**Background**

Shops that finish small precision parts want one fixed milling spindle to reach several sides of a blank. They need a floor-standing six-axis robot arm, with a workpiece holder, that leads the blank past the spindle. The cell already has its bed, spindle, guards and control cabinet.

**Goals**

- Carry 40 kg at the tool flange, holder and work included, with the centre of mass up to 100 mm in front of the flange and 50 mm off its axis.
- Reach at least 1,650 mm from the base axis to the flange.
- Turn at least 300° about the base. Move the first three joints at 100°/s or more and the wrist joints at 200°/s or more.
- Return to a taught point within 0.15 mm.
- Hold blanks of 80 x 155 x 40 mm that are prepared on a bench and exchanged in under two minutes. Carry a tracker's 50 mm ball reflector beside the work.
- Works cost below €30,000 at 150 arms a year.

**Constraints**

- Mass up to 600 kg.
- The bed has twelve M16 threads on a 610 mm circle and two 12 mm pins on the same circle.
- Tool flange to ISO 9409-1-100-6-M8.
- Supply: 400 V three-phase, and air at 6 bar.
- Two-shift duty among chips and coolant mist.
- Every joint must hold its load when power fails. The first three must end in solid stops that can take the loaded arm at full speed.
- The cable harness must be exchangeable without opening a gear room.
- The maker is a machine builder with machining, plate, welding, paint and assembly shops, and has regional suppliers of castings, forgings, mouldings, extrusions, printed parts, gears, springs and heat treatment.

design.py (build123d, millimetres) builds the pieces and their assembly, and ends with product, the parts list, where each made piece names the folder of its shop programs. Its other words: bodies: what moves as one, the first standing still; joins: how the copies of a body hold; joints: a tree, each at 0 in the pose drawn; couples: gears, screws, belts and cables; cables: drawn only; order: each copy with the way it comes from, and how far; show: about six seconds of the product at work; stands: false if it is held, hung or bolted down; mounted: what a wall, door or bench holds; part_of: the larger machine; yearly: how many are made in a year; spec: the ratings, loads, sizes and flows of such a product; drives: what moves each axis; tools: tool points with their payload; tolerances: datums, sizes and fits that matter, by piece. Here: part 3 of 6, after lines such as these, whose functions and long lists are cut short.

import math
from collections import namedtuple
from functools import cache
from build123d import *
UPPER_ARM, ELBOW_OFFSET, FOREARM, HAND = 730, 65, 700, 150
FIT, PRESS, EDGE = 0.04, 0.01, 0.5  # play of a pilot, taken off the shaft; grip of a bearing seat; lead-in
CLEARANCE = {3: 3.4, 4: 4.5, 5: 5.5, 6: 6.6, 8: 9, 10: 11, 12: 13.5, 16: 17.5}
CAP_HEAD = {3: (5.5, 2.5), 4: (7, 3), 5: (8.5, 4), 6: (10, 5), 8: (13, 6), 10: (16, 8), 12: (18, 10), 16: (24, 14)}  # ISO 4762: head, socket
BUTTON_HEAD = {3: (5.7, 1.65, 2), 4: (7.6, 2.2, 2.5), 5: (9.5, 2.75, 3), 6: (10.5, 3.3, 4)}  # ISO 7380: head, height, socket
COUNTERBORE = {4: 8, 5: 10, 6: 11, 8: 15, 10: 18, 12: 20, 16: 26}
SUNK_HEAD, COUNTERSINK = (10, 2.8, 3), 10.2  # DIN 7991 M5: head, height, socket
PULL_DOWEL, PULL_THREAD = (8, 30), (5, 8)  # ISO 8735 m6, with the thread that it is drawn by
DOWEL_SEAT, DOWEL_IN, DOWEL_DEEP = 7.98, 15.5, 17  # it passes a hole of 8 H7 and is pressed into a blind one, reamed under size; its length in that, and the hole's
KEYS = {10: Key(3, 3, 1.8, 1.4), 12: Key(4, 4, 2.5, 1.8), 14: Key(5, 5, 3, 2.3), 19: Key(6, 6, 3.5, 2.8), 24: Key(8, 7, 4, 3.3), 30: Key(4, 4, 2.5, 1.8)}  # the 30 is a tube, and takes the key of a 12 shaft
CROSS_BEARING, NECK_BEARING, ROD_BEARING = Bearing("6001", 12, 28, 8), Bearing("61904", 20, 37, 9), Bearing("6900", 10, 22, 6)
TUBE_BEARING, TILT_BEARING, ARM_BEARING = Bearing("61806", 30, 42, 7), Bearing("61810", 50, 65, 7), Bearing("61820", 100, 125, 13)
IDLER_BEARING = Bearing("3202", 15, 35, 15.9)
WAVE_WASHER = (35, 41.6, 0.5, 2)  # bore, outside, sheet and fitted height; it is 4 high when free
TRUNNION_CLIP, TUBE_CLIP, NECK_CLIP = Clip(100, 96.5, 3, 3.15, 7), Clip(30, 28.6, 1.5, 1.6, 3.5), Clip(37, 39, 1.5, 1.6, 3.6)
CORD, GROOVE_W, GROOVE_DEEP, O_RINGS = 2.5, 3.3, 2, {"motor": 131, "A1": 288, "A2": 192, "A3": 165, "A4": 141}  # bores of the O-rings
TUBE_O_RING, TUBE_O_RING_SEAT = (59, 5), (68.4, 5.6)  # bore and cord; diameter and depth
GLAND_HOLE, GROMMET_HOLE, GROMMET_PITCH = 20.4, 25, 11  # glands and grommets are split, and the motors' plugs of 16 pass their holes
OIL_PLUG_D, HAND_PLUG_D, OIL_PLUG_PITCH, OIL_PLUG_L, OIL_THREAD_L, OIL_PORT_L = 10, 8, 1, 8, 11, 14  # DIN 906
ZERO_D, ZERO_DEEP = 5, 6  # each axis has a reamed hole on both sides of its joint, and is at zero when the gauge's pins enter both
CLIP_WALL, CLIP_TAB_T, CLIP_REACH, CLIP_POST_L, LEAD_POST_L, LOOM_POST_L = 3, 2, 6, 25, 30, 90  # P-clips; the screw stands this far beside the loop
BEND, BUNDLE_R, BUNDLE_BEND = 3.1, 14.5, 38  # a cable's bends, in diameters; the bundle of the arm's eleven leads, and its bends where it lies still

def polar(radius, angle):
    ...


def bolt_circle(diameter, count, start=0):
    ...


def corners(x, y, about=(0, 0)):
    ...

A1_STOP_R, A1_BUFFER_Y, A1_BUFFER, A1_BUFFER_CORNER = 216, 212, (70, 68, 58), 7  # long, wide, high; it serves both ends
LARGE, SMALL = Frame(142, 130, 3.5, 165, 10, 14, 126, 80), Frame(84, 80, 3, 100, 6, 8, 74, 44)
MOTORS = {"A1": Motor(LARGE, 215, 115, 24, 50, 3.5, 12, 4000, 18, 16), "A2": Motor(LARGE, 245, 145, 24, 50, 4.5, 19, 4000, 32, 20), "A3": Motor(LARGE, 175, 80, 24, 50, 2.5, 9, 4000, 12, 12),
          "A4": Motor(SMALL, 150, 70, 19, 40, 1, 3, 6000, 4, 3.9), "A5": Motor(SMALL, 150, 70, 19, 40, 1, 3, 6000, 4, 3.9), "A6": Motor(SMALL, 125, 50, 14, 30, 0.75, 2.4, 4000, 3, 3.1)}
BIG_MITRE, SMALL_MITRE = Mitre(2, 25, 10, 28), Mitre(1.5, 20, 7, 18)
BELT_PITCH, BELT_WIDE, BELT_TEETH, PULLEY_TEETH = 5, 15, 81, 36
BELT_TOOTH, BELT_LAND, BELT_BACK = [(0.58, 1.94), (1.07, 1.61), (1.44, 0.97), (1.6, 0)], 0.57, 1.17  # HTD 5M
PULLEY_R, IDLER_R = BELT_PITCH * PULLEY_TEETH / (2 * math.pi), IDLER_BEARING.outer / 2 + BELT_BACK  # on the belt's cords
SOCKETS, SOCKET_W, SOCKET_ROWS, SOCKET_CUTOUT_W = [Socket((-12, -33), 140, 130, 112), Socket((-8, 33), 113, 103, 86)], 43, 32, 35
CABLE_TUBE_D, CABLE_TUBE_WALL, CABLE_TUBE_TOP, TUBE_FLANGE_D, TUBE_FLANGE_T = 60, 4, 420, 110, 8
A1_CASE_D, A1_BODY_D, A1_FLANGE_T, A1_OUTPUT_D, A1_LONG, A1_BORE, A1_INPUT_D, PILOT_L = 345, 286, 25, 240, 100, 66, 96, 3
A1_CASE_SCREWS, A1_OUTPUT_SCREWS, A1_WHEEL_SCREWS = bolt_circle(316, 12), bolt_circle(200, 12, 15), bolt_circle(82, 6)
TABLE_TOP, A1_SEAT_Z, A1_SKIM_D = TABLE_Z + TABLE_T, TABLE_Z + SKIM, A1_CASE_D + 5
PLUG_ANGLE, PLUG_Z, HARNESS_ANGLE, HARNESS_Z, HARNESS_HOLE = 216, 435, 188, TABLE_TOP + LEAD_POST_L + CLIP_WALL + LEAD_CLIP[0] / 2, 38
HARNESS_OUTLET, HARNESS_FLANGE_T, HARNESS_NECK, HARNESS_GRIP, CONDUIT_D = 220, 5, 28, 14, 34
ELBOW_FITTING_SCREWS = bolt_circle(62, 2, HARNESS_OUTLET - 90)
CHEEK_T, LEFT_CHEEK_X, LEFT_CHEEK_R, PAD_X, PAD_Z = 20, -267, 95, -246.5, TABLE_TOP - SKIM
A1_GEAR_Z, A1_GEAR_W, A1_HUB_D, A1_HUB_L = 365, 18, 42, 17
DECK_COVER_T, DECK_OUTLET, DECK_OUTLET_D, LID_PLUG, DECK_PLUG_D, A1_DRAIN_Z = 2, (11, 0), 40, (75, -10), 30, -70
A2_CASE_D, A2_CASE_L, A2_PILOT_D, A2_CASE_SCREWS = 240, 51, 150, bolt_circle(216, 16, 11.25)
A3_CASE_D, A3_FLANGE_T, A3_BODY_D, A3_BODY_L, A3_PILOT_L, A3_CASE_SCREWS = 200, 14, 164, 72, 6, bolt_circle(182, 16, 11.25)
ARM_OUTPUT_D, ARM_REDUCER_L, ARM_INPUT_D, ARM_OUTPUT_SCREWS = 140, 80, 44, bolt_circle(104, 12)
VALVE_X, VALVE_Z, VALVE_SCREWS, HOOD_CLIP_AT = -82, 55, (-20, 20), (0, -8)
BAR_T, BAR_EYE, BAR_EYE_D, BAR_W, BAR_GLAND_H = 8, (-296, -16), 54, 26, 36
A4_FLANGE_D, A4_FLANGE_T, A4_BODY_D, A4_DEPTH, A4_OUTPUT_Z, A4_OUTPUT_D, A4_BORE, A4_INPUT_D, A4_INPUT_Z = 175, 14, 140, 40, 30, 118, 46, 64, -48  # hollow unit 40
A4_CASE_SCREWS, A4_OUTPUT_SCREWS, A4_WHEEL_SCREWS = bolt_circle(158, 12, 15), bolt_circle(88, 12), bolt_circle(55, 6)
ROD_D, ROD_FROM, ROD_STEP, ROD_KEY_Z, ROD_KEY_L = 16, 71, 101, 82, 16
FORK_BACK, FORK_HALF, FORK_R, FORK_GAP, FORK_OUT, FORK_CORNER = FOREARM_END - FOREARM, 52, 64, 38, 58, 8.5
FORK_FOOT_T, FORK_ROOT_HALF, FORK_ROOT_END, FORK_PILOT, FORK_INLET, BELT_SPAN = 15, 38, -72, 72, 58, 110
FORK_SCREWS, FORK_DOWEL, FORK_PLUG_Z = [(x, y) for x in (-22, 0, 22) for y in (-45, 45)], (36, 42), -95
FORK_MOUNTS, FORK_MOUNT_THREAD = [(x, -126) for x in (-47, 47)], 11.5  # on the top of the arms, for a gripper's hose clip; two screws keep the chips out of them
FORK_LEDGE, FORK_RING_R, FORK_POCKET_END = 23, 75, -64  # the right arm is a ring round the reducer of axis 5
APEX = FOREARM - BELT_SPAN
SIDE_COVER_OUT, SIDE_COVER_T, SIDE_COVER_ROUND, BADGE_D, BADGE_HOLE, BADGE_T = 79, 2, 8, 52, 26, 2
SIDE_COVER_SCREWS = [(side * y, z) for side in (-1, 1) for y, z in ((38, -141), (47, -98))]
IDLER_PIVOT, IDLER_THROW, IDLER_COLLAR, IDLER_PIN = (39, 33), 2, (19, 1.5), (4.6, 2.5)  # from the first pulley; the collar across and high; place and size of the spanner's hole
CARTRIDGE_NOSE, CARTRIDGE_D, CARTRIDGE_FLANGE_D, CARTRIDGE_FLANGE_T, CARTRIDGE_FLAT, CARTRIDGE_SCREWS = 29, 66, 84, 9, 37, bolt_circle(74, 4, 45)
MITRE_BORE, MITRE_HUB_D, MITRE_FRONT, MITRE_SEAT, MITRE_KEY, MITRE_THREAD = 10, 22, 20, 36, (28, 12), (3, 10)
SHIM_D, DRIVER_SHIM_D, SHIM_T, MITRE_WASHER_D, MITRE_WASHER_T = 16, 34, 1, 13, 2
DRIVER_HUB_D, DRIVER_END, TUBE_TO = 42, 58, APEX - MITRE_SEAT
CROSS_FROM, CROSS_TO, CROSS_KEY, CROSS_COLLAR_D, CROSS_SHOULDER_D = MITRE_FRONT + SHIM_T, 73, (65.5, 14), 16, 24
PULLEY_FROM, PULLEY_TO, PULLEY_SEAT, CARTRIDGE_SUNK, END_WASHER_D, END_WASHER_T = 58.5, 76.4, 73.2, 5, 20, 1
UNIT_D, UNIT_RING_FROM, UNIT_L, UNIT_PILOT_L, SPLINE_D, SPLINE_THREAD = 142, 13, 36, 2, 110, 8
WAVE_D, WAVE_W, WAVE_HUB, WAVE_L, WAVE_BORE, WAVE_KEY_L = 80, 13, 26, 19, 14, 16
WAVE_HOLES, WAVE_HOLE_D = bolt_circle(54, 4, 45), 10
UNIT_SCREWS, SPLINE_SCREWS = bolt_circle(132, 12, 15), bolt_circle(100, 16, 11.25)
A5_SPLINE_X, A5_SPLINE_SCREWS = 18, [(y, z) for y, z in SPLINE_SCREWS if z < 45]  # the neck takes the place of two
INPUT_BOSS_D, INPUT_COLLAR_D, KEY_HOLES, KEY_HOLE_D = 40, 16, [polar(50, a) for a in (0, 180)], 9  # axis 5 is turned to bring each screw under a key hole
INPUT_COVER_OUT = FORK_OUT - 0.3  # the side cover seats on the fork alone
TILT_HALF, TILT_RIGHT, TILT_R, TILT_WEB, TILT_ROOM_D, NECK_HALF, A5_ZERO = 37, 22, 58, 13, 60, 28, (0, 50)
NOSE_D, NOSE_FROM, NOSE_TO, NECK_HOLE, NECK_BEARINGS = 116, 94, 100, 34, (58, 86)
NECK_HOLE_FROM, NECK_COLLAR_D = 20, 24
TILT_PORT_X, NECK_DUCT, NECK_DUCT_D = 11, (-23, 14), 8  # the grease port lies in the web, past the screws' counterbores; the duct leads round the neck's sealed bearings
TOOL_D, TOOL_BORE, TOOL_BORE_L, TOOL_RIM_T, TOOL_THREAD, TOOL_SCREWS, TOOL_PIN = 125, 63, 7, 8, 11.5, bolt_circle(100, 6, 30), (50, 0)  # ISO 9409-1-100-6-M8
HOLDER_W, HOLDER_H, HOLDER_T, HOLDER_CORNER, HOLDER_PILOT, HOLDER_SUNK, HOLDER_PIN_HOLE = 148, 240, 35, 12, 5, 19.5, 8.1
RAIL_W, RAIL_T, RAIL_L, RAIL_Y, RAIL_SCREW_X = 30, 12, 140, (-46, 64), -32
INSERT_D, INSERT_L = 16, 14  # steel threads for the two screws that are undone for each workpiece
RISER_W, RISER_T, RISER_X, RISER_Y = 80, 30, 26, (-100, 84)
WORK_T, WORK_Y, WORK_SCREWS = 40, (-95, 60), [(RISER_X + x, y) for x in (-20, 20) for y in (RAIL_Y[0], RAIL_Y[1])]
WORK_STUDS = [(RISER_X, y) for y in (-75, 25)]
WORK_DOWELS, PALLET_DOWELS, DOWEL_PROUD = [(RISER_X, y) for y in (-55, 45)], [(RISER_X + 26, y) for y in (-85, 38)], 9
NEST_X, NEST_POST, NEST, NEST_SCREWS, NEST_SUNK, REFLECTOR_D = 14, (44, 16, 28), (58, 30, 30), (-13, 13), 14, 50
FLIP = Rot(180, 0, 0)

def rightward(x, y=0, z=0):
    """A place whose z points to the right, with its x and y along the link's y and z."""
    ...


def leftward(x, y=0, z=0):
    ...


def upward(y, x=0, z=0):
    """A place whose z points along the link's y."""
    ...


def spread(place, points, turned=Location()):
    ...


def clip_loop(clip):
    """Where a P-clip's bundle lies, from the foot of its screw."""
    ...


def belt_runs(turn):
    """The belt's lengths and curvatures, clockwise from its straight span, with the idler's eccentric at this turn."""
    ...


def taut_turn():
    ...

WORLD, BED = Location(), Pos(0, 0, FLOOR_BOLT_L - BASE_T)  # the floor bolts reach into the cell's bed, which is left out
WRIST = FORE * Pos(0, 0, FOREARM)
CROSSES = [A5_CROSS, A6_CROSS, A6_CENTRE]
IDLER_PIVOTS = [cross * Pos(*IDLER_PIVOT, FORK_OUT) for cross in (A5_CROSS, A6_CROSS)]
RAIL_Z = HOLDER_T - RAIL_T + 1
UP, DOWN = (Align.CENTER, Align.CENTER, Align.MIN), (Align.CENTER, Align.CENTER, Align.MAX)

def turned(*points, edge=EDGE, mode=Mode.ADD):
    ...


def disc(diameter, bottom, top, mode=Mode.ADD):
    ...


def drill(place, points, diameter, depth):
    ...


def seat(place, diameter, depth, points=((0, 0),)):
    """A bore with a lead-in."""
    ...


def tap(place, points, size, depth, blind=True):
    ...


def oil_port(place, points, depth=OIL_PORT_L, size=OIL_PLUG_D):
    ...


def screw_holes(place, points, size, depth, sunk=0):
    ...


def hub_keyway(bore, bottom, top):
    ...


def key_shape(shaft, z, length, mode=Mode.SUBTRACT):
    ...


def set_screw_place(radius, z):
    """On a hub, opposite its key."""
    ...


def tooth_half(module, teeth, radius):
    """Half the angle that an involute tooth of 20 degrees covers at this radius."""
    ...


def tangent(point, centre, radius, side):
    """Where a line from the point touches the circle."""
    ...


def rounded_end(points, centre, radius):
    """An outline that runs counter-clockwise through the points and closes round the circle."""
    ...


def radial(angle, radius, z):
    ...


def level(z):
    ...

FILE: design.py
def make_wrist_rod():
    shaft, journal, shoulder = MOTORS["A6"].shaft - FIT / 2, ROD_BEARING.journal, TUBE_TO - ROD_BEARING.wide
    with BuildPart() as rod:
        turned((0, ROD_FROM), (shaft, ROD_FROM), (shaft, ROD_STEP), (ROD_D, ROD_STEP), (ROD_D, shoulder - 3), (13, shoulder - 3), (13, shoulder),
               (journal, shoulder), (journal, TUBE_TO), (MITRE_BORE - PRESS, TUBE_TO), (MITRE_BORE - PRESS, APEX - CROSS_FROM), (0, APEX - CROSS_FROM), edge=0.3)
        key_shape(MOTORS["A6"].shaft, ROD_KEY_Z, ROD_KEY_L)
        key_shape(MITRE_BORE, APEX - MITRE_KEY[0], MITRE_KEY[1])
        tap(level(APEX - CROSS_FROM), [(0, 0)], *MITRE_THREAD)
    return rod.part


# ---------------------------------------------------------------- wrist
def fork_outline():
    return rounded_end([(-FORK_HALF, FORK_BACK), (FORK_HALF, FORK_BACK)], (0, 0), FORK_R)


FORK_DRAIN = upward(-FORK_ROOT_HALF, 0, FORK_PLUG_Z) * FLIP
FORK_TOP = Plane((0, 0, 0), x_dir=(1, 0, 0), z_dir=(0, *tangent((FORK_HALF, FORK_BACK), (0, 0), FORK_R, 1))).offset(FORK_R)
FORK_MOUNT_PLACES = spread(Location(FORK_TOP), [(x, -z) for x, z in FORK_MOUNTS])
FORK_ROOMS = [(-FORK_GAP, FORK_LEDGE, FORK_ROOT_END, 2 * FORK_R), (-FORK_GAP, FORK_GAP, FORK_BACK + FORK_FOOT_T, FORK_POCKET_END)]  # between the arms, and over the screws: x and z from, to


def make_wrist_fork():
    base, ledge = level(FORK_BACK) * FLIP, A5_SPLINE_X + UNIT_RING_FROM
    with BuildPart() as fork:
        extrude(Plane.YZ * fork_outline(), FORK_OUT, both=True)
        with BuildSketch(Plane.YZ.offset(FORK_LEDGE)):
            add(fork_outline())
            Circle(FORK_RING_R)
            fillet([v for v in vertices() if FORK_BACK < v.Y < -1], 2 * FORK_CORNER)
        extrude(amount=FORK_OUT - FORK_LEDGE)
        for y, (left, right, floor, end) in zip((-FORK_R, FORK_ROOT_HALF, -FORK_ROOT_HALF - 2 * FORK_R), (*FORK_ROOMS, FORK_ROOMS[1])):
            with BuildSketch(Plane.XZ.offset(-y)):
                with Locations((left, floor)):
                    RectangleRounded(right - left, end - floor, FORK_CORNER, align=Align.MIN)
            extrude(amount=-2 * FORK_R, mode=Mode.SUBTRACT)
        turned((0, FORK_BACK - PILOT_L), (FORK_PILOT - FIT, FORK_BACK - PILOT_L), (FORK_PILOT - FIT, FORK_BACK + 2), (0, FORK_BACK + 2))
        drill(base * level(PILOT_L), [(0, 0)], FORK_INLET, PILOT_L - FORK_BACK - BELT_SPAN)
        screw_holes(base, FORK_SCREWS, 8, FORK_FOOT_T)
        drill(level(FORK_BACK + 9), [FORK_DOWEL], 5, 9)
        for cross, deep in zip(CROSSES, (FORK_OUT, FORK_OUT, FORK_OUT - FORK_GAP)):
            face = WRIST.inverse() * cross * level(FORK_OUT)
            drill(face, [(0, 0)], CARTRIDGE_FLANGE_D + 1, CARTRIDGE_FLANGE_T)
            seat(face * level(-CARTRIDGE_FLANGE_T), CARTRIDGE_D, deep - CARTRIDGE_FLANGE_T)
            tap(face * level(-CARTRIDGE_FLANGE_T), CARTRIDGE_SCREWS, 4, 7.5)
        seat(rightward(FORK_OUT), UNIT_D, FORK_OUT - ledge)
        drill(rightward(ledge), [(0, 0)], SPLINE_D + 4, ledge - FORK_LEDGE)
        tap(rightward(ledge), UNIT_SCREWS, 5, ledge - FORK_LEDGE + 2, blind=False)
        drill(rightward(-FORK_GAP), KEY_HOLES, KEY_HOLE_D, FORK_OUT - FORK_GAP)
        drill(rightward(-FORK_GAP), [A5_ZERO], ZERO_D, FORK_OUT - FORK_GAP)
        tap(rightward(FORK_OUT), SIDE_COVER_SCREWS, 5, 12)
        tap(leftward(-FORK_OUT), [(y, -z) for y, z in SIDE_COVER_SCREWS], 5, 12)
        for pivot in IDLER_PIVOTS:
            tap(WRIST.inverse() * pivot, [(0, 0)], 4, 11)
        tap(upward(FORK_ROOT_HALF, 0, FORK_PLUG_Z), [(0, 0)], 12, 16, blind=False)  # grease plug
        oil_port(FORK_DRAIN, [(0, 0)], 16)
        for place in FORK_MOUNT_PLACES:
            tap(place, [(0, 0)], 5, FORK_MOUNT_THREAD)
    return fork.part


def side_cover_room():
    with BuildSketch() as room:
        Circle(FORK_R - SIDE_COVER_ROUND)
        with Locations((0, -BELT_SPAN / 2)):
            SlotCenterToCenter(BELT_SPAN, 66, rotation=90)
        with Locations((-IDLER_PIVOT[1], IDLER_PIVOT[0] - BELT_SPAN)):
            Circle(IDLER_BEARING.outer / 2 + IDLER_THROW + 1)
    return room.sketch


def make_side_cover():
    high = SIDE_COVER_OUT - FORK_OUT
    with BuildPart() as cover:
        with BuildSketch():
            add(fork_outline())
            fillet(vertices().group_by(Axis.Y)[0], SIDE_COVER_ROUND + 1)
        extrude(amount=high)
        fillet(faces().sort_by(Axis.Z)[-1].edges(), SIDE_COVER_ROUND)
        disc(BADGE_D, high, high + BADGE_T)
        disc(BADGE_HOLE, high, high + BADGE_T, Mode.SUBTRACT)
        extrude(side_cover_room(), high - SIDE_COVER_T, mode=Mode.SUBTRACT)
        screw_holes(level(high), SIDE_COVER_SCREWS, 5, high, sunk=6)
    return cover.part


IDLER_TOP, IDLER_SUNK = IDLER_COLLAR[1] + IDLER_BEARING.wide, 4.5


def make_belt_eccentric():
    """Carries the idler. A pin spanner turns it until the belt is taut, and its screw clamps it there."""
    (collar, step), (pin_x, pin_d), journal = IDLER_COLLAR, IDLER_PIN, IDLER_BEARING.journal
    with BuildPart() as eccentric:
        turned((0, 0), (collar, 0), (collar, step), (journal, step), (journal, IDLER_TOP), (0, IDLER_TOP), edge=0.3)
        screw_holes(level(IDLER_TOP), [(-IDLER_THROW, 0)], 4, IDLER_TOP, sunk=IDLER_SUNK)
        drill(level(IDLER_TOP), [(pin_x, 0)], pin_d, 4)
    return eccentric.part

def make_cartridge():
    """Holds a mitre gear's shaft, and is bedded on flange sealant; its sealed bearings keep the grease from the belt. The tilt bearing slides on its nose."""
    inner, flange, bearing, nose = FORK_GAP + CROSS_BEARING.wide, FORK_OUT - CARTRIDGE_FLANGE_T, CROSS_BEARING.seat, TILT_BEARING.bore - PRESS
    with BuildPart() as cartridge:
        turned((30, CARTRIDGE_NOSE), (nose, CARTRIDGE_NOSE), (nose, FORK_GAP),
               (CARTRIDGE_D - FIT, FORK_GAP), (CARTRIDGE_D - FIT, flange), (CARTRIDGE_FLANGE_D, flange), (CARTRIDGE_FLANGE_D, FORK_OUT), (bearing, FORK_OUT),
               (bearing, FORK_OUT - CROSS_BEARING.wide), (CROSS_SHOULDER_D, FORK_OUT - CROSS_BEARING.wide), (CROSS_SHOULDER_D, inner), (bearing, inner), (bearing, FORK_GAP), (30, FORK_GAP), edge=0.3)
        screw_holes(level(FORK_OUT), CARTRIDGE_SCREWS, 4, CARTRIDGE_FLANGE_T, sunk=CARTRIDGE_SUNK)
        split(bisect_by=Plane.YZ.offset(CARTRIDGE_FLAT), keep=Keep.BOTTOM)  # clears the reducer of axis 5
    return cartridge.part


def make_cross_shaft():
    """One end screw clamps pulley and bearings against its collar, and the other the gear and its shim."""
    shaft, journal = CROSS_BEARING.bore, CROSS_BEARING.journal
    with BuildPart() as bar:
        turned((0, CROSS_FROM), (MITRE_BORE - PRESS, CROSS_FROM), (MITRE_BORE - PRESS, MITRE_SEAT), (CROSS_COLLAR_D, MITRE_SEAT), (CROSS_COLLAR_D, FORK_GAP), (journal, FORK_GAP),
               (journal, CROSS_TO), (0, CROSS_TO), edge=0.3)
        key_shape(shaft, *CROSS_KEY)
        key_shape(MITRE_BORE, *MITRE_KEY)
        tap(level(CROSS_FROM) * FLIP, [(0, 0)], *MITRE_THREAD)
        tap(level(CROSS_TO), [(0, 0)], 4, 10)
    return bar.part


def make_input_cover():
    """Shuts the reducer of axis 5, bedded on flange sealant; its boss reaches into the hat with the input shaft's bearings."""
    face, bearing, wide = A5_SPLINE_X + UNIT_L, CROSS_BEARING.seat, CROSS_BEARING.wide
    with BuildPart() as cover:
        turned((bearing, FORK_GAP), (INPUT_BOSS_D, FORK_GAP), (INPUT_BOSS_D, face - UNIT_PILOT_L), (SPLINE_D - FIT, face - UNIT_PILOT_L), (SPLINE_D - FIT, face), (UNIT_D - 0.5, face), (UNIT_D - 0.5, INPUT_COVER_OUT),
               (bearing, INPUT_COVER_OUT), (bearing, FORK_OUT - wide), (CROSS_SHOULDER_D, FORK_OUT - wide), (CROSS_SHOULDER_D, FORK_GAP + wide), (bearing, FORK_GAP + wide), edge=0.3)
        with Locations(*spread(level(INPUT_COVER_OUT), UNIT_SCREWS)):
            CounterSinkHole(CLEARANCE[5] / 2, COUNTERSINK / 2, counter_sink_angle=90)
    return cover.part


WAVE_KEY_Z, END_PLAY = WAVE_L / 2, 0.2  # a shaft ends this far inside the hub that its washer clamps


def make_input_shaft():
    start, collar, journal = A5_SPLINE_X + END_PLAY, A5_SPLINE_X + WAVE_L, CROSS_BEARING.journal
    with BuildPart() as shaft:
        turned((0, start), (WAVE_BORE - PRESS, start), (WAVE_BORE - PRESS, collar), (INPUT_COLLAR_D, collar), (INPUT_COLLAR_D, FORK_GAP), (journal, FORK_GAP), (journal, CROSS_TO), (0, CROSS_TO), edge=0.2)
        key_shape(WAVE_BORE, A5_SPLINE_X + WAVE_KEY_Z, WAVE_KEY_L)
        key_shape(CROSS_BEARING.bore, *CROSS_KEY)
        for end in (level(start) * FLIP, level(CROSS_TO)):
            tap(end, [(0, 0)], 4, 10)
    return shaft.part


TILT_PORT, TILT_ZERO = Pos(TILT_PORT_X, 0, -TILT_R) * FLIP, upward(NECK_HALF, 0, sum(NECK_BEARINGS) / 2 + 6)


def make_tilt_body():
    """Both circular splines are bedded on flange sealant, so that the mitre gears and the two reducers share one grease room.
    Grease goes in at the port, and through the duct and the reducer of axis 6 until it comes out at the tool flange."""
    left, spline, top = leftward(-TILT_HALF), rightward(A5_SPLINE_X), NOSE_TO + PILOT_L
    with BuildPart() as body:
        with BuildSketch(Plane.YZ.offset(-TILT_HALF)):
            Circle(TILT_R)
            Rectangle(2 * NECK_HALF, NOSE_FROM, align=(Align.CENTER, Align.MIN))
            with Locations((0, NOSE_FROM)):
                Rectangle(NOSE_D, NOSE_TO - NOSE_FROM, align=(Align.CENTER, Align.MIN))
            fillet([v for v in vertices() if abs(abs(v.X) - NECK_HALF) < 0.01], FORK_CORNER)
        extrude(amount=TILT_HALF + TILT_RIGHT)
        with Locations((0, 0, NOSE_FROM)):
            Box(NOSE_D, NOSE_D, NOSE_D, align=UP, mode=Mode.SUBTRACT)
        disc(NOSE_D, NOSE_FROM, top)
        seat(level(top), SPLINE_D, PILOT_L)
        screw_holes(level(NOSE_TO), SPLINE_SCREWS, 5, NOSE_TO - NOSE_FROM)
        seat(left, TILT_BEARING.seat, TILT_BEARING.wide)
        drill(left, [(0, 0)], TILT_ROOM_D, TILT_HALF + TILT_RIGHT)
        seat(rightward(TILT_RIGHT), SPLINE_D, TILT_RIGHT - A5_SPLINE_X)
        screw_holes(spline, A5_SPLINE_SCREWS, 5, TILT_WEB)
        drill(spline * level(-TILT_WEB), A5_SPLINE_SCREWS, COUNTERBORE[5], 2 * TILT_HALF)
        seat(level(NOSE_TO), NECK_BEARING.outer, NOSE_TO - NECK_BEARINGS[0])
        disc(NECK_HOLE, NECK_HOLE_FROM, NECK_BEARINGS[0], Mode.SUBTRACT)
        groove = NECK_BEARINGS[1] + NECK_BEARING.wide
        disc(NECK_CLIP.groove, groove, groove + NECK_CLIP.slot, Mode.SUBTRACT)
        oil_port(TILT_PORT, [(0, 0)], TILT_R - TILT_ROOM_D / 2 + 2, HAND_PLUG_D)
        drill(level(NOSE_TO), [NECK_DUCT], NECK_DUCT_D, NOSE_TO - NECK_HOLE_FROM)
        drill(rightward(ZERO_DEEP - TILT_HALF), [A5_ZERO], ZERO_D, ZERO_DEEP)
        drill(TILT_ZERO, [(0, 0)], ZERO_D, ZERO_DEEP)
    return body.part


NECK_END = NOSE_TO + WAVE_L - END_PLAY


def make_neck_shaft():
    """End screws clamp the wave generator and the gear against its shoulders."""
    journal, wide, (first, second) = NECK_BEARING.journal, NECK_BEARING.wide, NECK_BEARINGS
    with BuildPart() as shaft:
        turned((0, CROSS_FROM), (MITRE_BORE - PRESS, CROSS_FROM), (MITRE_BORE - PRESS, MITRE_SEAT), (journal, MITRE_SEAT), (journal, first + wide), (NECK_COLLAR_D, first + wide), (NECK_COLLAR_D, second), (journal, second),
               (journal, NOSE_TO), (WAVE_BORE - PRESS, NOSE_TO), (WAVE_BORE - PRESS, NECK_END), (0, NECK_END), edge=0.3)
        key_shape(WAVE_BORE, NOSE_TO + WAVE_KEY_Z, WAVE_KEY_L)
        key_shape(MITRE_BORE, *MITRE_KEY)
        tap(level(CROSS_FROM) * FLIP, [(0, 0)], *MITRE_THREAD)
        tap(level(NECK_END), [(0, 0)], 4, 10)
    return shaft.part


TOOL_FROM = NOSE_TO + UNIT_L
TOOL_ZERO, TOOL_PORT = upward(UNIT_D / 2, 0, TOOL_FROM + TOOL_RIM_T / 2), level(HAND - TOOL_BORE_L)


def make_tool_flange():
    """Shuts the reducer of axis 6, bedded on flange sealant; so its holes inside the rim are blind, but for the grease outlet in the middle."""
    rim = TOOL_FROM + TOOL_RIM_T
    with BuildPart() as flange:
        turned((0, TOOL_FROM - UNIT_PILOT_L), (SPLINE_D - FIT, TOOL_FROM - UNIT_PILOT_L), (SPLINE_D - FIT, TOOL_FROM), (UNIT_D, TOOL_FROM), (UNIT_D, rim), (TOOL_D, rim), (TOOL_D, HAND), (TOOL_BORE, HAND),
               (TOOL_BORE, HAND - TOOL_BORE_L), (0, HAND - TOOL_BORE_L))
        tap(level(rim), UNIT_SCREWS, 5, TOOL_RIM_T, blind=False)
        tap(level(HAND), TOOL_SCREWS, 8, TOOL_THREAD)
        drill(level(HAND), [TOOL_PIN], 8, 10)
        drill(TOOL_ZERO, [(0, 0)], ZERO_D, ZERO_DEEP)
        oil_port(TOOL_PORT, [(0, 0)], size=HAND_PLUG_D)
    return flange.part


# ---------------------------------------------------------------- workpiece holder
def make_holder_plate():
    top = level(HOLDER_T)
    with BuildPart() as plate:
        with BuildSketch():
            Rectangle(HOLDER_W, HOLDER_H)
            chamfer(vertices(), HOLDER_CORNER)
        extrude(amount=HOLDER_T)
        turned((0, -HOLDER_PILOT), (TOOL_BORE - FIT, -HOLDER_PILOT), (TOOL_BORE - FIT, 2), (0, 2))
        with Locations(*[(0, y, RAIL_Z) for y in RAIL_Y]):
            Box(HOLDER_W, RAIL_W + 0.2, RAIL_T, align=UP, mode=Mode.SUBTRACT)
        screw_holes(top, TOOL_SCREWS, 8, HOLDER_T, sunk=HOLDER_SUNK)
        tap(level(RAIL_Z), [(RAIL_SCREW_X, y) for y in RAIL_Y], INSERT_D, INSERT_L + 1)
        drill(FLIP, [TOOL_PIN], HOLDER_PIN_HOLE, 12)
        drill(top, PALLET_DOWELS, 8, 12)
    return plate.part


def make_rail():
    with BuildPart() as rail:
        Box(RAIL_L, RAIL_W, RAIL_T, align=UP)
        screw_holes(level(RAIL_T), [(RAIL_SCREW_X, 0)], 10, RAIL_T)
        screw_holes(FLIP, [(x, 0) for x, y in WORK_SCREWS if y > 0], 6, RAIL_T, sunk=6.5)
    return rail.part


def dowel_slot():
    with BuildSketch() as slot:
        SlotOverall(11, 8, rotation=90)
    return slot.sketch


def dowel_seats(first, second):
    """A hole for the first dowel, and for the second a slot that points to it."""
    drill(level(DOWEL_PROUD + 1), [first], 8, DOWEL_PROUD + 1)
    extrude(Pos(*second) * dowel_slot(), DOWEL_PROUD + 1, mode=Mode.SUBTRACT)


def make_riser():
    with BuildPart() as riser:
        with Locations((RISER_X, RISER_Y[0])):
            Box(RISER_W, RISER_Y[1] - RISER_Y[0], RISER_T, align=(Align.CENTER, Align.MIN, Align.MIN))
        tap(FLIP, [(x, -y) for x, y in WORK_SCREWS], 6, 14)
        screw_holes(FLIP, [(x, -y) for x, y in WORK_STUDS], 8, RISER_T, sunk=10)
        dowel_seats(*PALLET_DOWELS)
        drill(level(RISER_T), WORK_DOWELS, 8, 12)
        tap(upward(RISER_Y[1], NEST_X, RISER_T / 2), [(x, 0) for x in NEST_SCREWS], 4, 12)
    return riser.part


def make_workpiece():
    with BuildPart() as work:
        with BuildSketch():
            with Locations((RISER_X + 2, WORK_Y[0])):
                Rectangle(RISER_W, WORK_Y[1] - WORK_Y[0], align=(Align.CENTER, Align.MIN))
            chamfer(vertices(), 2)
        extrude(amount=WORK_T)
        tap(FLIP, [(x, -y) for x, y in WORK_STUDS], 8, 18)
        dowel_seats(*WORK_DOWELS)
    return work.part


def make_nest_post():
    wide, high, deep = NEST_POST
    with BuildPart() as post:
        Box(wide, deep, high, align=UP)
        screw_holes(level(high), [(x, 0) for x in NEST_SCREWS], 4, high)
    return post.part


# ---------------------------------------------------------------- bought: servo motors with brake and resolver
def o_ring_groove(bore, floor):
    turned((bore, 0), (bore + 2 * GROOVE_W, 0), (bore + 2 * GROOVE_W, floor), (bore, floor), edge=0, mode=Mode.SUBTRACT)


def motor_stations(motor):
    """Where the stack, the brake and the resolver begin behind the flange, and where the resolver ends."""
    step = motor.frame.flange
    return -2 * step, -3 * step - motor.stack, -5 * step - motor.stack, -5 * step - motor.stack - 14


def motor_plugs(motor):
    """The mouths of the power plug and the resolver plug: at the side of a large motor, behind a small one."""
    if motor.frame is LARGE:
        return [Pos(LARGE.square / 2 + 42, y, 35 - motor.length) * Rot(0, 90, 0) for y in (-25, 25)]
    return [Pos(x, 16, -motor.length - 11) * FLIP for x in (-16, 16)]


def make_motor_housing(motor):
    frame, (_, brake, resolver, end) = motor.frame, motor_stations(motor)
    flat = (frame.pcd - CAP_HEAD[frame.screw][0]) / 2 - 1.5
    with BuildPart() as housing:
        for front, back, inset in ((0, brake, 0), (brake, brake - 1.5, 1), (brake - 1.5, resolver, 0), (resolver, resolver - 1.5, 1), (resolver - 1.5, -motor.length, 0)):
            with BuildSketch(Plane.XY.offset(back)):
                Rectangle(frame.square - 2 * inset, frame.square - 2 * inset)
                Rectangle(2 * (flat - inset), 2 * (flat - inset), rotation=45, mode=Mode.INTERSECT)
            extrude(amount=front - back)
        chamfer(faces().sort_by(Axis.Z)[0].edges(), 3)
        with BuildSketch():
            RectangleRounded(frame.square, frame.square, frame.screw + 1)
        extrude(amount=-frame.flange)
        screw_holes(WORLD, bolt_circle(frame.pcd, 4, 45), frame.screw, frame.flange)
        if frame is LARGE:
            o_ring_groove(O_RINGS["motor"], -GROOVE_DEEP)
        turned((0, -1), (frame.spigot - FIT, -1), (frame.spigot - FIT, frame.spigot_l), (0, frame.spigot_l))
        with Locations(*motor_plugs(motor)):
            Cylinder(*((13, 44) if frame is LARGE else (8, 12)), align=DOWN)
        turned((0, frame.spigot_l), (motor.shaft + 6.1, frame.spigot_l), (motor.shaft + 6.1, -frame.flange - 2), (frame.stator, -frame.flange - 2), (frame.stator, resolver),
               (frame.rotor - 6, resolver), (frame.rotor - 6, end), (motor.shaft + 0.1, end), (motor.shaft + 0.1, end - 6), (0, end - 6), edge=0, mode=Mode.SUBTRACT)
    return housing.part


def make_motor_stator(motor):
    frame, front = motor.frame, motor_stations(motor)[0]
    back, head, bore = front - motor.stack, frame.flange - 4, frame.rotor + 1.5
    with BuildPart() as stator:
        turned((bore, back), (bore + 6, back), (bore + 6, back - head), (frame.stator - 8, back - head), (frame.stator - 8, back), (frame.stator, back), (frame.stator, front),
               (frame.stator - 8, front), (frame.stator - 8, front + head), (bore + 6, front + head), (bore + 6, front), (bore, front))
    return stator.part


def make_motor_rotor(motor):
    frame, (front, _, _, end) = motor.frame, motor_stations(motor)
    with BuildPart() as rotor:
        turned((0, end - 5), (motor.shaft, end - 5), (motor.shaft, front - motor.stack), (frame.rotor, front - motor.stack), (frame.rotor, front), (motor.shaft + 6, front),
               (motor.shaft + 6, frame.spigot_l), (motor.shaft, frame.spigot_l), (motor.shaft, motor.shaft_l), (0, motor.shaft_l))
        key_shape(motor.shaft, motor.shaft_l / 2 + 3, motor.shaft_l - 14, Mode.ADD)
    return rotor.part


def make_ring(bore, outside, bottom, top, edge=EDGE):
    with BuildPart() as ring:
        turned((bore, bottom), (outside, bottom), (outside, top), (bore, top), edge=edge)
    return ring.part


def make_motor_brake(motor):
    _, brake, resolver, _ = motor_stations(motor)
    return make_ring(motor.shaft + 1, motor.frame.stator, resolver, brake)


def make_motor_resolver(motor):
    _, _, resolver, end = motor_stations(motor)
    return make_ring(motor.shaft + 0.6, motor.frame.rotor - 6, end, resolver - 1)


# ---------------------------------------------------------------- bought: reducers with their output bearings
RUN = 0.1  # play between the parts of one unit


A1_DRAIN = radial(105, A1_BODY_D / 2, A1_DRAIN_Z)


def make_a1_reducer_case():
    with BuildPart() as case:
        turned((A1_INPUT_D + RUN, PILOT_L), (A1_BODY_D - FIT, PILOT_L), (A1_BODY_D - FIT, 0), (A1_CASE_D, 0), (A1_CASE_D, -A1_FLANGE_T), (A1_BODY_D, -A1_FLANGE_T), (A1_BODY_D, 8 - A1_LONG),
               (A1_OUTPUT_D + RUN, 8 - A1_LONG), (A1_OUTPUT_D + RUN, -76), (A1_OUTPUT_D + 20 + RUN, -76), (A1_OUTPUT_D + 20 + RUN, -12), (A1_INPUT_D + RUN, -12))
        o_ring_groove(O_RINGS["A1"], -GROOVE_DEEP)
        screw_holes(WORLD, A1_CASE_SCREWS, 12, A1_FLANGE_T)
        oil_port(A1_DRAIN, [(0, 0)], 14)
    return case.part


def make_a1_reducer_output():
    (gland, deep), bore = TUBE_O_RING_SEAT, CABLE_TUBE_D + 2
    with BuildPart() as output:
        turned((bore, deep - A1_LONG), (gland, deep - A1_LONG), (gland, -A1_LONG), (A1_OUTPUT_D - FIT, -A1_LONG), (A1_OUTPUT_D - FIT, RUN - 76), (A1_OUTPUT_D + 20, RUN - 76), (A1_OUTPUT_D + 20, -12 - RUN),
               (A1_INPUT_D + RUN, -12 - RUN), (A1_INPUT_D + RUN, -70), (bore, -70))
        drill(level(-A1_LONG) * FLIP, A1_OUTPUT_SCREWS, 12, 22)
    return output.part


A1_INPUT_TOP = A1_GEAR_Z + 2 - A1_SEAT_Z


def make_a1_reducer_input():
    with BuildPart() as shaft:
        turned((A1_BORE, RUN - 70), (A1_INPUT_D, RUN - 70), (A1_INPUT_D, A1_INPUT_TOP), (A1_BORE, A1_INPUT_TOP))
        drill(level(A1_INPUT_TOP), A1_WHEEL_SCREWS, 6, 13)
    return shaft.part


ARM_COLLAR_D, A2_CARRIER, A3_CARRIER = 52, (184, 6, 45), (150, 6, 64)  # carriers: diameter, from, to


def arm_reducer_room(carrier, pilot, long):
    diameter, start, end = carrier
    turned((0, -pilot), (ARM_INPUT_D + RUN, -pilot), (ARM_INPUT_D + RUN, start - RUN), (diameter + RUN, start - RUN), (diameter + RUN, end + RUN), (ARM_OUTPUT_D + RUN, end + RUN),
           (ARM_OUTPUT_D + RUN, long), (0, long), edge=0, mode=Mode.SUBTRACT)


def make_a2_reducer_case():
    with BuildPart() as case:
        turned((0, -PILOT_L), (A2_PILOT_D - FIT, -PILOT_L), (A2_PILOT_D - FIT, 0), (A2_CASE_D, 0), (A2_CASE_D, A2_CASE_L), (0, A2_CASE_L), edge=1)
        arm_reducer_room(A2_CARRIER, PILOT_L, A2_CASE_L)
        o_ring_groove(O_RINGS["A2"], GROOVE_DEEP)
        drill(FLIP, A2_CASE_SCREWS, 10, 20)
    return case.part


def make_a3_reducer_case():
    with BuildPart() as case:
        turned((0, -A3_PILOT_L), (A3_BODY_D - FIT, -A3_PILOT_L), (A3_BODY_D - FIT, 0), (A3_CASE_D, 0), (A3_CASE_D, A3_FLANGE_T), (A3_BODY_D, A3_FLANGE_T), (A3_BODY_D, A3_BODY_L), (0, A3_BODY_L), edge=1)
        arm_reducer_room(A3_CARRIER, A3_PILOT_L, A3_BODY_L)
        o_ring_groove(O_RINGS["A3"], GROOVE_DEEP)
        screw_holes(level(A3_FLANGE_T), A3_CASE_SCREWS, 8, A3_FLANGE_T)
    return case.part


def make_arm_reducer_output(carrier, screw, dowels=()):
    diameter, start, end = carrier
    with BuildPart() as output:
        turned((ARM_COLLAR_D + RUN, start), (diameter, start), (diameter, end), (ARM_OUTPUT_D - FIT, end), (ARM_OUTPUT_D - FIT, ARM_REDUCER_L), (0, ARM_REDUCER_L), (0, 60), (ARM_COLLAR_D + RUN, 60))
        drill(level(ARM_REDUCER_L), ARM_OUTPUT_SCREWS, screw, 22)
        if dowels:
            drill(level(ARM_REDUCER_L), dowels, DOWEL_SEAT, DOWEL_DEEP)
    return output.part


def make_arm_reducer_input(bore):
    with BuildPart() as sleeve:
        turned((bore, -PILOT_L), (ARM_INPUT_D, -PILOT_L), (ARM_INPUT_D, A2_CARRIER[1]), (ARM_COLLAR_D, A2_CARRIER[1]), (ARM_COLLAR_D, 60 - RUN), (0, 60 - RUN), (0, 36), (bore, 36))
        hub_keyway(bore, -PILOT_L, 36)
    return sleeve.part


def make_a4_reducer_case():
    top = A4_OUTPUT_Z - 4
    with BuildPart() as case:
        turned((A4_INPUT_D + RUN, -A4_DEPTH), (A4_BODY_D - FIT, -A4_DEPTH), (A4_BODY_D - FIT, 0), (A4_FLANGE_D, 0), (A4_FLANGE_D, A4_FLANGE_T), (A4_BODY_D, A4_FLANGE_T), (A4_BODY_D, top),
               (A4_OUTPUT_D + RUN, top), (A4_OUTPUT_D + RUN, 2), (A4_INPUT_D + RUN, 2))
        screw_holes(level(A4_FLANGE_T), A4_CASE_SCREWS, 6, A4_FLANGE_T)
        o_ring_groove(O_RINGS["A4"], GROOVE_DEEP)
    return case.part


def make_a4_reducer_output():
    with BuildPart() as output:
        turned((55 + RUN, 2 + RUN), (A4_OUTPUT_D - FIT, 2 + RUN), (A4_OUTPUT_D - FIT, A4_OUTPUT_Z), (55 + RUN, A4_OUTPUT_Z))
        drill(level(A4_OUTPUT_Z), A4_OUTPUT_SCREWS, 6, 12)
    return output.part


def make_a4_reducer_input():
    with BuildPart() as shaft:
        turned((A4_BORE, A4_INPUT_Z), (A4_INPUT_D, A4_INPUT_Z), (A4_INPUT_D, 2), (55, 2), (55, A4_OUTPUT_Z - 1), (A4_BORE, A4_OUTPUT_Z - 1))
        drill(level(A4_INPUT_Z) * FLIP, A4_WHEEL_SCREWS, 4, 9)
    return shaft.part


HAT_FROM, HAT_WALL, ROLLER_BAND = 32, 0.7, (116, 19, 27)


def make_unit_hat():
    """The flexspline with the bearing's outer ring."""
    (band, start, end), cup, brim = ROLLER_BAND, WAVE_D + RUN, HAT_FROM + HAT_WALL
    with BuildPart() as hat:
        turned((cup, 1), (cup + 2 * HAT_WALL, 1), (cup + 2 * HAT_WALL, HAT_FROM), (SPLINE_D + RUN, HAT_FROM), (SPLINE_D + RUN, end + RUN), (band + RUN, end + RUN), (band + RUN, start - RUN),
               (SPLINE_D + RUN, start - RUN), (SPLINE_D + RUN, UNIT_RING_FROM), (UNIT_D - FIT, UNIT_RING_FROM), (UNIT_D - FIT, UNIT_L), (SPLINE_D, UNIT_L), (SPLINE_D, brim), (cup, brim))
        screw_holes(level(UNIT_L), UNIT_SCREWS, 5, UNIT_L)
    return hat.part


def make_unit_spline():
    """The circular spline with the bearing's inner ring."""
    (band, start, end), teeth, outside = ROLLER_BAND, WAVE_D + 2 * (HAT_WALL + RUN), SPLINE_D - FIT
    with BuildPart() as spline:
        turned((teeth, 0), (outside, 0), (outside, start), (band, start), (band, end), (outside, end), (outside, HAT_FROM - 1), (teeth + 4, HAT_FROM - 1), (teeth + 4, WAVE_W + 1), (teeth, WAVE_W + 1))
        drill(FLIP, SPLINE_SCREWS, 5, SPLINE_THREAD)
    return spline.part


def make_wave_generator():
    with BuildPart() as generator:
        turned((WAVE_BORE, 0), (WAVE_HUB, 0), (WAVE_HUB, 1), (WAVE_D, 1), (WAVE_D, WAVE_W), (WAVE_HUB, WAVE_W), (WAVE_HUB, WAVE_L), (WAVE_BORE, WAVE_L), edge=0.2)
        hub_keyway(WAVE_BORE, 0, WAVE_L)
        drill(level(WAVE_W), WAVE_HOLES, WAVE_HOLE_D, WAVE_W)
    return generator.part


# ---------------------------------------------------------------- bought: mitre gears, pulleys and belts
def mitre_teeth(mitre, bore):
    """The toothed cone of a straight mitre gear, with its apex at the origin."""
    module, teeth = mitre.module, mitre.teeth
    cone, virtual = module * teeth / math.sqrt(2), teeth * math.sqrt(2)
    toe, lean = 1 - mitre.face / cone, math.sqrt(0.5)
    rim = lambda part, rise: (2 * part * lean * (cone + rise), part * lean * (cone - rise))
    root = -1.25 * module
    turned((bore, rim(toe, root)[1]), rim(toe, root), rim(toe, module), rim(1, module), (2 * (2 * lean * cone - mitre.back), mitre.back), (bore, mitre.back), edge=0)
    flank = [polar(r, 180 / virtual - tooth_half(module, virtual, r)) for r in (cone + root, cone, cone + 1.3 * module)]
    sections = []
    for part in (toe - 0.03, 1.03):
        left, right = [[Vector(lean * along, side * across, lean * (2 * cone - along)) * part for along, across in flank] for side in (-1, 1)]
        sections.append(Wire([Edge.make_three_point_arc(*left), Edge.make_line(left[2], right[2]), Edge.make_three_point_arc(*right[::-1]), Edge.make_line(right[0], left[0])]))
    with PolarLocations(0, teeth, 180 / teeth):
        add(Solid.make_loft(sections, ruled=True), mode=Mode.SUBTRACT)


def make_mitre_gear(mitre):
    bore = MITRE_BORE
    with BuildPart() as gear:
        mitre_teeth(mitre, bore)
        turned((bore, mitre.back), (MITRE_HUB_D, mitre.back), (MITRE_HUB_D, MITRE_SEAT - SHIM_T), (bore, MITRE_SEAT - SHIM_T), edge=0)
        disc(MITRE_WASHER_D + 0.5, 0, MITRE_FRONT, Mode.SUBTRACT)
        hub_keyway(bore, 0, MITRE_SEAT)
    return gear.part


DRIVER_SET_SCREW = set_screw_place(DRIVER_HUB_D / 2, DRIVER_END - 8)


def make_mitre_driver():
    bore, inside, start, end = TUBE_BEARING.bore, MITRE_HUB_D + 3, MITRE_SEAT - SHIM_T, DRIVER_END - SHIM_T
    with BuildPart() as gear:
        mitre_teeth(BIG_MITRE, inside)
        turned((inside, BIG_MITRE.back), (DRIVER_HUB_D, BIG_MITRE.back), (DRIVER_HUB_D, end - 1), (DRIVER_SHIM_D, end - 1), (DRIVER_SHIM_D, end), (bore, end),
               (bore, start), (inside, start), edge=0)
        hub_keyway(bore, start, end)
        drill(DRIVER_SET_SCREW, [(0, 0)], 5, DRIVER_HUB_D / 2)
    return gear.part


def make_pulley():
    bore, tips = CROSS_BEARING.bore, PULLEY_R - BELT_LAND
    with BuildPart() as pulley:
        with BuildSketch(Plane.XY.offset(PULLEY_FROM)):
            Circle(tips)
            with PolarLocations(tips, PULLEY_TEETH, 180 / PULLEY_TEETH):
                SlotOverall(4.4, 3.3, mode=Mode.SUBTRACT)
        extrude(amount=PULLEY_TO - PULLEY_FROM)
        disc(2 * tips + 5, PULLEY_FROM, PULLEY_FROM + 0.8)
        disc(2 * tips + 5, PULLEY_TO - 0.8, PULLEY_TO)
        disc(16.5, FORK_OUT, PULLEY_FROM)
        disc(END_WASHER_D + 2, PULLEY_SEAT, PULLEY_TO, Mode.SUBTRACT)
        disc(bore, FORK_OUT, PULLEY_TO, Mode.SUBTRACT)
        hub_keyway(bore, FORK_OUT, PULLEY_SEAT)
    return pulley.part


def make_belt():
    runs, tooth = belt_runs(taut_turn()), [(-u, depth) for u, depth in BELT_TOOTH[::-1]] + BELT_TOOTH

    def point(along, out):
        at, way = Vector(BELT_SPAN, -PULLEY_R), 180
        for long, curve in runs:
            step = min(along, long)
            turn = math.degrees(step * curve)
            at += Vector(polar(2 * math.sin(step * curve / 2) / curve if curve else step, way + turn / 2))
            along, way = along - step, way + turn
        return at + Vector(polar(out, way + 90))

    back, start = [], 0
    for long, curve in runs:
        ends = [point((start + long * part) % (BELT_TEETH * BELT_PITCH), BELT_BACK) for part in (0, 0.5, 1)]
        back.append(Edge.make_three_point_arc(*ends) if curve else Edge.make_line(*ends[::2]))
        start += long
    teeth = Wire.make_polygon([point((k + 0.5) * BELT_PITCH + u, -BELT_LAND - depth) for k in range(BELT_TEETH) for u, depth in tooth])
    with BuildPart() as belt:
        extrude(Face(Wire(back), [teeth]), BELT_WIDE / 2, both=True)
    return belt.part


# ---------------------------------------------------------------- bought: standard parts
def hexagon(across, bottom, top, mode=Mode.ADD):
    extrude(Face(Wire.make_polygon([(x, y, bottom) for x, y in bolt_circle(across / math.cos(math.pi / 6), 6)])), top - bottom, dir=(0, 0, 1), mode=mode)


def make_screw(size, length):
    head, socket = CAP_HEAD[size]
    with BuildPart() as screw:
        turned((0, -length), (size - 0.8, -length), (size, 0.4 - length), (size, 0), (head, 0), (head, 0.9 * size), (head - 0.2 * size, size), (0, size), edge=0)
        hexagon(socket, 0.45 * size, size, Mode.SUBTRACT)
    return screw.part


def make_button_screw(size, length):
    head, high, socket = BUTTON_HEAD[size]
    with BuildPart() as screw:
        turned((0, -length), (size - 0.8, -length), (size, 0.4 - length), (size, 0), (head, 0), (head, 0.15 * high), (0.85 * head, 0.55 * high), (0.45 * head, high), (0, high), edge=0)
        hexagon(socket, 0.4 * high, high, Mode.SUBTRACT)
    return screw.part


def make_sunk_screw(size, length):
    head, high, socket = SUNK_HEAD
    with BuildPart() as screw:
        turned((0, -length), (size - 0.8, -length), (size, 0.4 - length), (size, -high), (head, (head - size) / 2 - high), (head, 0), (0, 0), edge=0)
        hexagon(socket, -2, 0, Mode.SUBTRACT)
    return screw.part


def make_set_screw(size, length):
    with BuildPart() as screw:
        turned((0, -length), (size - 1.2, -length), (size, 0.6 - length), (size, 0), (0, 0), edge=0)
        hexagon(size / 2, -2.3, 0, Mode.SUBTRACT)
    return screw.part


def make_dowel(size, length):
    with BuildPart() as dowel:
        turned((0, 0), (size, 0), (size, length), (0, length), edge=size / 10)
    return dowel.part


def make_pull_dowel(size, length):
    with BuildPart() as dowel:
        add(make_dowel(size + PRESS, length))
        tap(level(length), [(0, 0)], *PULL_THREAD)
    return dowel.part


def make_key(shaft, length):
    with BuildPart() as key:
        with BuildSketch():
            SlotOverall(length, KEYS[shaft].wide)
        extrude(amount=KEYS[shaft].high)
    return key.part


def race(bearing):
    return bearing.bore + 0.32 * (bearing.outer - bearing.bore)


def ball_row(bearing, play=0, mode=Mode.ADD):
    if bearing in (ARM_BEARING, TILT_BEARING):
        inside, outside, side = race(bearing) - 1, race(bearing) + 3 + play, bearing.wide / 3 - play / 2
        turned((inside, side), (outside, side), (outside, bearing.wide - side), (inside, bearing.wide - side), edge=0, mode=mode)


def make_inner_ring(bearing):
    with BuildPart() as ring:
        turned((bearing.bore, 0), (race(bearing), 0), (race(bearing), bearing.wide), (bearing.bore, bearing.wide), edge=0.2)
        ball_row(bearing)
    return ring.part


def make_outer_ring(bearing):
    inside, shoulder, wide = race(bearing) + 0.1, bearing.outer - 0.32 * (bearing.outer - bearing.bore), bearing.wide
    with BuildPart() as ring:
        turned((shoulder, 0), (bearing.outer, 0), (bearing.outer, wide), (shoulder, wide), (shoulder, wide - 0.4), (inside, wide - 0.4), (inside, 0.4), (shoulder, 0.4), edge=0.3)
        ball_row(bearing, 0.1, Mode.SUBTRACT)
    return ring.part


def make_circlip(clip):
    side = 1 if clip.groove < clip.seat else -1
    with BuildPart() as ring:
        with BuildSketch():
            Circle(max(clip.groove / 2, clip.groove / 2 + side * clip.band))
            Circle(min(clip.groove / 2, clip.groove / 2 + side * clip.band), mode=Mode.SUBTRACT)
            Rectangle(clip.seat / 7, clip.seat, align=(Align.CENTER, Align.MAX), mode=Mode.SUBTRACT)
            with PolarLocations((clip.groove + side * clip.band) / 2, 2, 257, 52):
                Circle(clip.band / 4, mode=Mode.SUBTRACT)
        extrude(amount=clip.thick)
    return ring.part


def make_shaft_seal(shaft, bore, wide):
    wall = min(2, (bore - shaft) / 7.5)
    with BuildPart() as seal:
        turned((shaft + 1.5 * wall, 0), (bore, 0), (bore, wide), (bore - 2 * wall, wide), (bore - 2 * wall, wall), (shaft + 2.5 * wall, wall), (shaft + 2.5 * wall, wide - 0.5),
               (shaft + 1.5 * wall, wide - 0.5), (shaft, 0.72 * wide), (shaft + 1.5 * wall, wall), edge=wall / 4)
    return seal.part


def make_o_ring(bore, cord=CORD):
    with BuildPart() as ring:
        Torus((bore + cord) / 2, cord / 2)
    return ring.part


def make_wave_washer():
    bore, outside, sheet, high = WAVE_WASHER
    rim = lambda d: Edge.make_spline([(*polar(d / 2, a), (high - sheet) * math.cos(math.radians(1.5 * a)) ** 2) for a in range(0, 360, 10)], periodic=True)
    with BuildPart() as washer:
        extrude(Face.make_surface_from_curves(rim(bore), rim(outside)), sheet, dir=(0, 0, 1))
    return washer.part


def make_toothed_washer():
    with BuildPart() as washer:
        with BuildSketch():
            Circle(5.5)
            Circle(3.2, mode=Mode.SUBTRACT)
            with PolarLocations(5.5, 12):
                Rectangle(2, 0.8, mode=Mode.SUBTRACT)
        extrude(amount=TOOTHED_T)
    return washer.part


def make_buffer(sizes):
    with BuildPart() as buffer:
        turned((0, -sizes.stud_l), (sizes.stud, -sizes.stud_l), (sizes.stud, 0), (sizes.d, 0), (sizes.d, sizes.long), (0, sizes.long), edge=1)
    return buffer.part


def make_a1_buffer():
    long, wide, high = A1_BUFFER
    with BuildPart() as buffer:
        with BuildSketch():
            RectangleRounded(long + FIT, wide - 0.4, A1_BUFFER_CORNER)
        extrude(amount=high)
    return buffer.part


def make_oil_plug(size):
    with BuildPart() as plug:
        turned((0, -OIL_PLUG_L), (size, -OIL_PLUG_L), (size, 0), (0, 0))
        hexagon(size / 2, -4, 0, Mode.SUBTRACT)
    return plug.part


def make_hole_plug():
    hole, panel = DECK_PLUG_D, DECK_COVER_T
    with BuildPart() as plug:
        turned((0, 0), (hole - 3, 0), (hole - 3, -8), (hole - 1, -8), (hole + 1, -panel), (hole, -panel), (hole, 0), (hole + 5, 0), (hole + 4, 1.5), (0, 1.5), edge=0)
    return plug.part

def make_p_clip(sizes):
    (bundle, band, screw), (x, _, z) = sizes, clip_loop(sizes).position
    with BuildPart() as clip:
        with BuildSketch(Plane.XZ):
            with Locations((-band / 2, 0)):
                Rectangle(x + band / 2, CLIP_TAB_T, align=Align.MIN)
            with Locations((x, z)):
                Circle(z)
                Circle(bundle / 2, mode=Mode.SUBTRACT)
        extrude(amount=band / 2, both=True)
        screw_holes(level(CLIP_TAB_T), [(0, 0)], screw, CLIP_TAB_T)
    return clip.part


TIE_W, TIE_T, TIE_HEAD = 4.8, 1.3, (8, 5.6, 8)


def make_cable_tie(bar=False):
    """Round the leads alone, or round the leads and the conduit bar."""
    with BuildSketch() as held:
        if bar:
            add(rounded_end([(BUNDLE_R + BAR_T, side * BAR_W / 2) for side in (-1, 1)], (0, 0), BUNDLE_R))
        else:
            Circle(BUNDLE_R)
    with BuildPart() as tie:
        with BuildSketch():
            offset(held.sketch, TIE_T)
            add(held.sketch, mode=Mode.SUBTRACT)
        extrude(amount=TIE_W / 2, both=True)
        with Locations((0, BUNDLE_R + 0.2)):
            Box(*TIE_HEAD, align=(Align.CENTER, Align.MIN, Align.CENTER))
    return tie.part


def make_plug():
    with BuildPart() as plug:
        turned((0, -9), (12, -9), (12, 0), (26, 0), (26, 9), (0, 9), edge=1)
        hexagon(6, 3, 9, Mode.SUBTRACT)
    return plug.part


def make_standoff(size, length, stud):
    with BuildPart() as standoff:
        hexagon(CAP_HEAD[size][0], 0, length)
        disc(size, -stud, 0)
        drill(level(length), [(0, 0)], size, 2 * size)
    return standoff.part


def make_grommet(hole, bore):
    with BuildPart() as grommet:
        turned((bore, -4), (hole + 3, -4), (hole + 4, -2), (hole, -2), (hole, 0), (hole + 5, 0), (hole + 5, 2), (bore, 2))
    return grommet.part


GROMMET_BORES = [(0, side * GROMMET_PITCH / 2) for side in (1, -1)]


def make_split_grommet(*leads):
    with BuildPart() as grommet:
        add(make_grommet(GROMMET_HOLE, 0))
        for at, lead in zip(GROMMET_BORES, leads):
            drill(level(2), [at], lead, 6)
    return grommet.part


def make_gland(thread, spanner, high, cable):
    with BuildPart() as gland:
        hexagon(spanner, 0, 6)
        turned((0, -8), (thread, -8), (thread, 0), (spanner - 4, 0), (spanner - 4, 9), (spanner, 9), (spanner, high - 4), (spanner - 6, high), (0, high), edge=0)
        turned((0, -8), (thread - 4, -8), (thread - 4, 8), (cable + 0.5, 8), (cable + 0.5, high), (0, high), edge=0, mode=Mode.SUBTRACT)
    return gland.part


def make_nut(thread, spanner, high):
    with BuildPart() as nut:
        hexagon(spanner, 0, high)
        disc(thread, 0, high, Mode.SUBTRACT)
    return nut.part


def make_lock_nut():
    with BuildPart() as nut:
        hexagon(5.5, 0, 2.4)
        turned((0, 2.4), (5.2, 2.4), (4.4, 4), (0, 4), edge=0)
        disc(3, 0, 4, Mode.SUBTRACT)
    return nut.part


RING_T, RING_REACH, TOOTHED_T = 0.8, 15, 1


def make_ring_terminal():
    with BuildPart() as terminal:
        with BuildSketch():
            Circle(6)
            Rectangle(RING_REACH - 4, 3.4, align=(Align.MIN, Align.CENTER))
            Circle(3.2, mode=Mode.SUBTRACT)
        extrude(amount=RING_T)
        with BuildSketch(Plane.YZ.offset(RING_REACH)):
            with Locations((0, 2)):
                Circle(2)
                Circle(2 - RING_T, mode=Mode.SUBTRACT)
        extrude(amount=-4.8)
    return terminal.part


SOCKET_FLANGE_T, SOCKET_BACK = 3, 15


def make_socket(sizes):
    with BuildPart() as socket:
        for long, wide, bottom, top, mode in ((sizes.long, SOCKET_W, 0, SOCKET_FLANGE_T, Mode.ADD), (sizes.long - 20, SOCKET_W, 0, 29, Mode.ADD),
                                              (sizes.cutout - 1, SOCKET_CUTOUT_W - 1, -SOCKET_BACK, 0, Mode.ADD), (sizes.cutout, SOCKET_CUTOUT_W, 20, 29, Mode.SUBTRACT)):
            with BuildSketch(Plane.XY.offset(bottom)):
                RectangleRounded(long, wide, 4)
            extrude(amount=top - bottom, mode=mode)
        with Locations(*[(x, y, 10) for x, y in corners(sizes.long / 2 - 28, SOCKET_W / 2 + 2)]):  # the locking levers
            Box(26, 4, 26, align=UP)
        screw_holes(level(SOCKET_FLANGE_T), corners(sizes.holes / 2, SOCKET_ROWS / 2), 4, SOCKET_FLANGE_T)
    return socket.part


def make_air_inlet():
    with BuildPart() as inlet:
        hexagon(17, 0, 6)
        turned((8, -SOCKET_BACK), (12, -SOCKET_BACK), (12, 0), (14, 0), (14, 20), (8, 20), edge=0)
        disc(8, 0, 6, Mode.SUBTRACT)
    return inlet.part


HARNESS_BEND = Rot(0, 0, HARNESS_OUTLET) * Pos(BUNDLE_BEND, 0) * Rot(-90, 0, 0)
HARNESS_MOUTH = Rot(0, 0, HARNESS_OUTLET) * Pos(BUNDLE_BEND + HARNESS_NECK, 0, BUNDLE_BEND) * Rot(0, 90, 0)


def make_conduit_elbow():
    """The arm's conduit is latched in it, and the leads run on through the cheek."""
    with BuildPart() as elbow:
        with BuildSketch():
            SlotOverall(78, 52, rotation=HARNESS_OUTLET - 90)
        extrude(amount=HARNESS_FLANGE_T)
        for spigot, bend, neck, mode in ((HARNESS_HOLE - 1, 42, 46, Mode.ADD), (*[2 * BUNDLE_R + 1] * 3, Mode.SUBTRACT)):
            disc(spigot, -CHEEK_T, 0, mode)
            revolve(Face(Wire.make_circle(bend / 2)), Axis(HARNESS_BEND), 90, mode=mode)
            with Locations(HARNESS_MOUTH):
                Cylinder(neck / 2, HARNESS_NECK, align=DOWN, mode=mode)
        drill(HARNESS_MOUTH, [(0, 0)], CONDUIT_D + 0.5, HARNESS_GRIP)
        screw_holes(level(HARNESS_FLANGE_T), ELBOW_FITTING_SCREWS, 5, HARNESS_FLANGE_T)
    return elbow.part


VALVE_H, VALVE_L, VALVE_PORTS = 27, 60, [(0, 7), (0, 20)]


def make_valve():
    with BuildPart() as valve:
        Box(18, VALVE_L, VALVE_H, align=UP)
        with Locations((0, VALVE_L / 2, 2)):  # pilot and coil
            Box(16, 14, 22, align=(Align.CENTER, Align.MIN, Align.MIN))
        with Locations((0, VALVE_L / 2 + 14, 1)):
            Box(22, 28, 34, align=(Align.CENTER, Align.MIN, Align.MIN))
        mouth = Location(Plane.XZ.offset(VALVE_L / 2 + 16))
        with Locations(*spread(mouth, VALVE_PORTS)):
            Cylinder(6, 16, align=DOWN)
        drill(mouth, VALVE_PORTS, 8, 14)
        disc(12, VALVE_H, VALVE_H + 8)  # the work port for a gripper, with its blanking plug
        screw_holes(level(VALVE_H), [(0, y) for y in VALVE_SCREWS], 3, VALVE_H)
    return valve.part
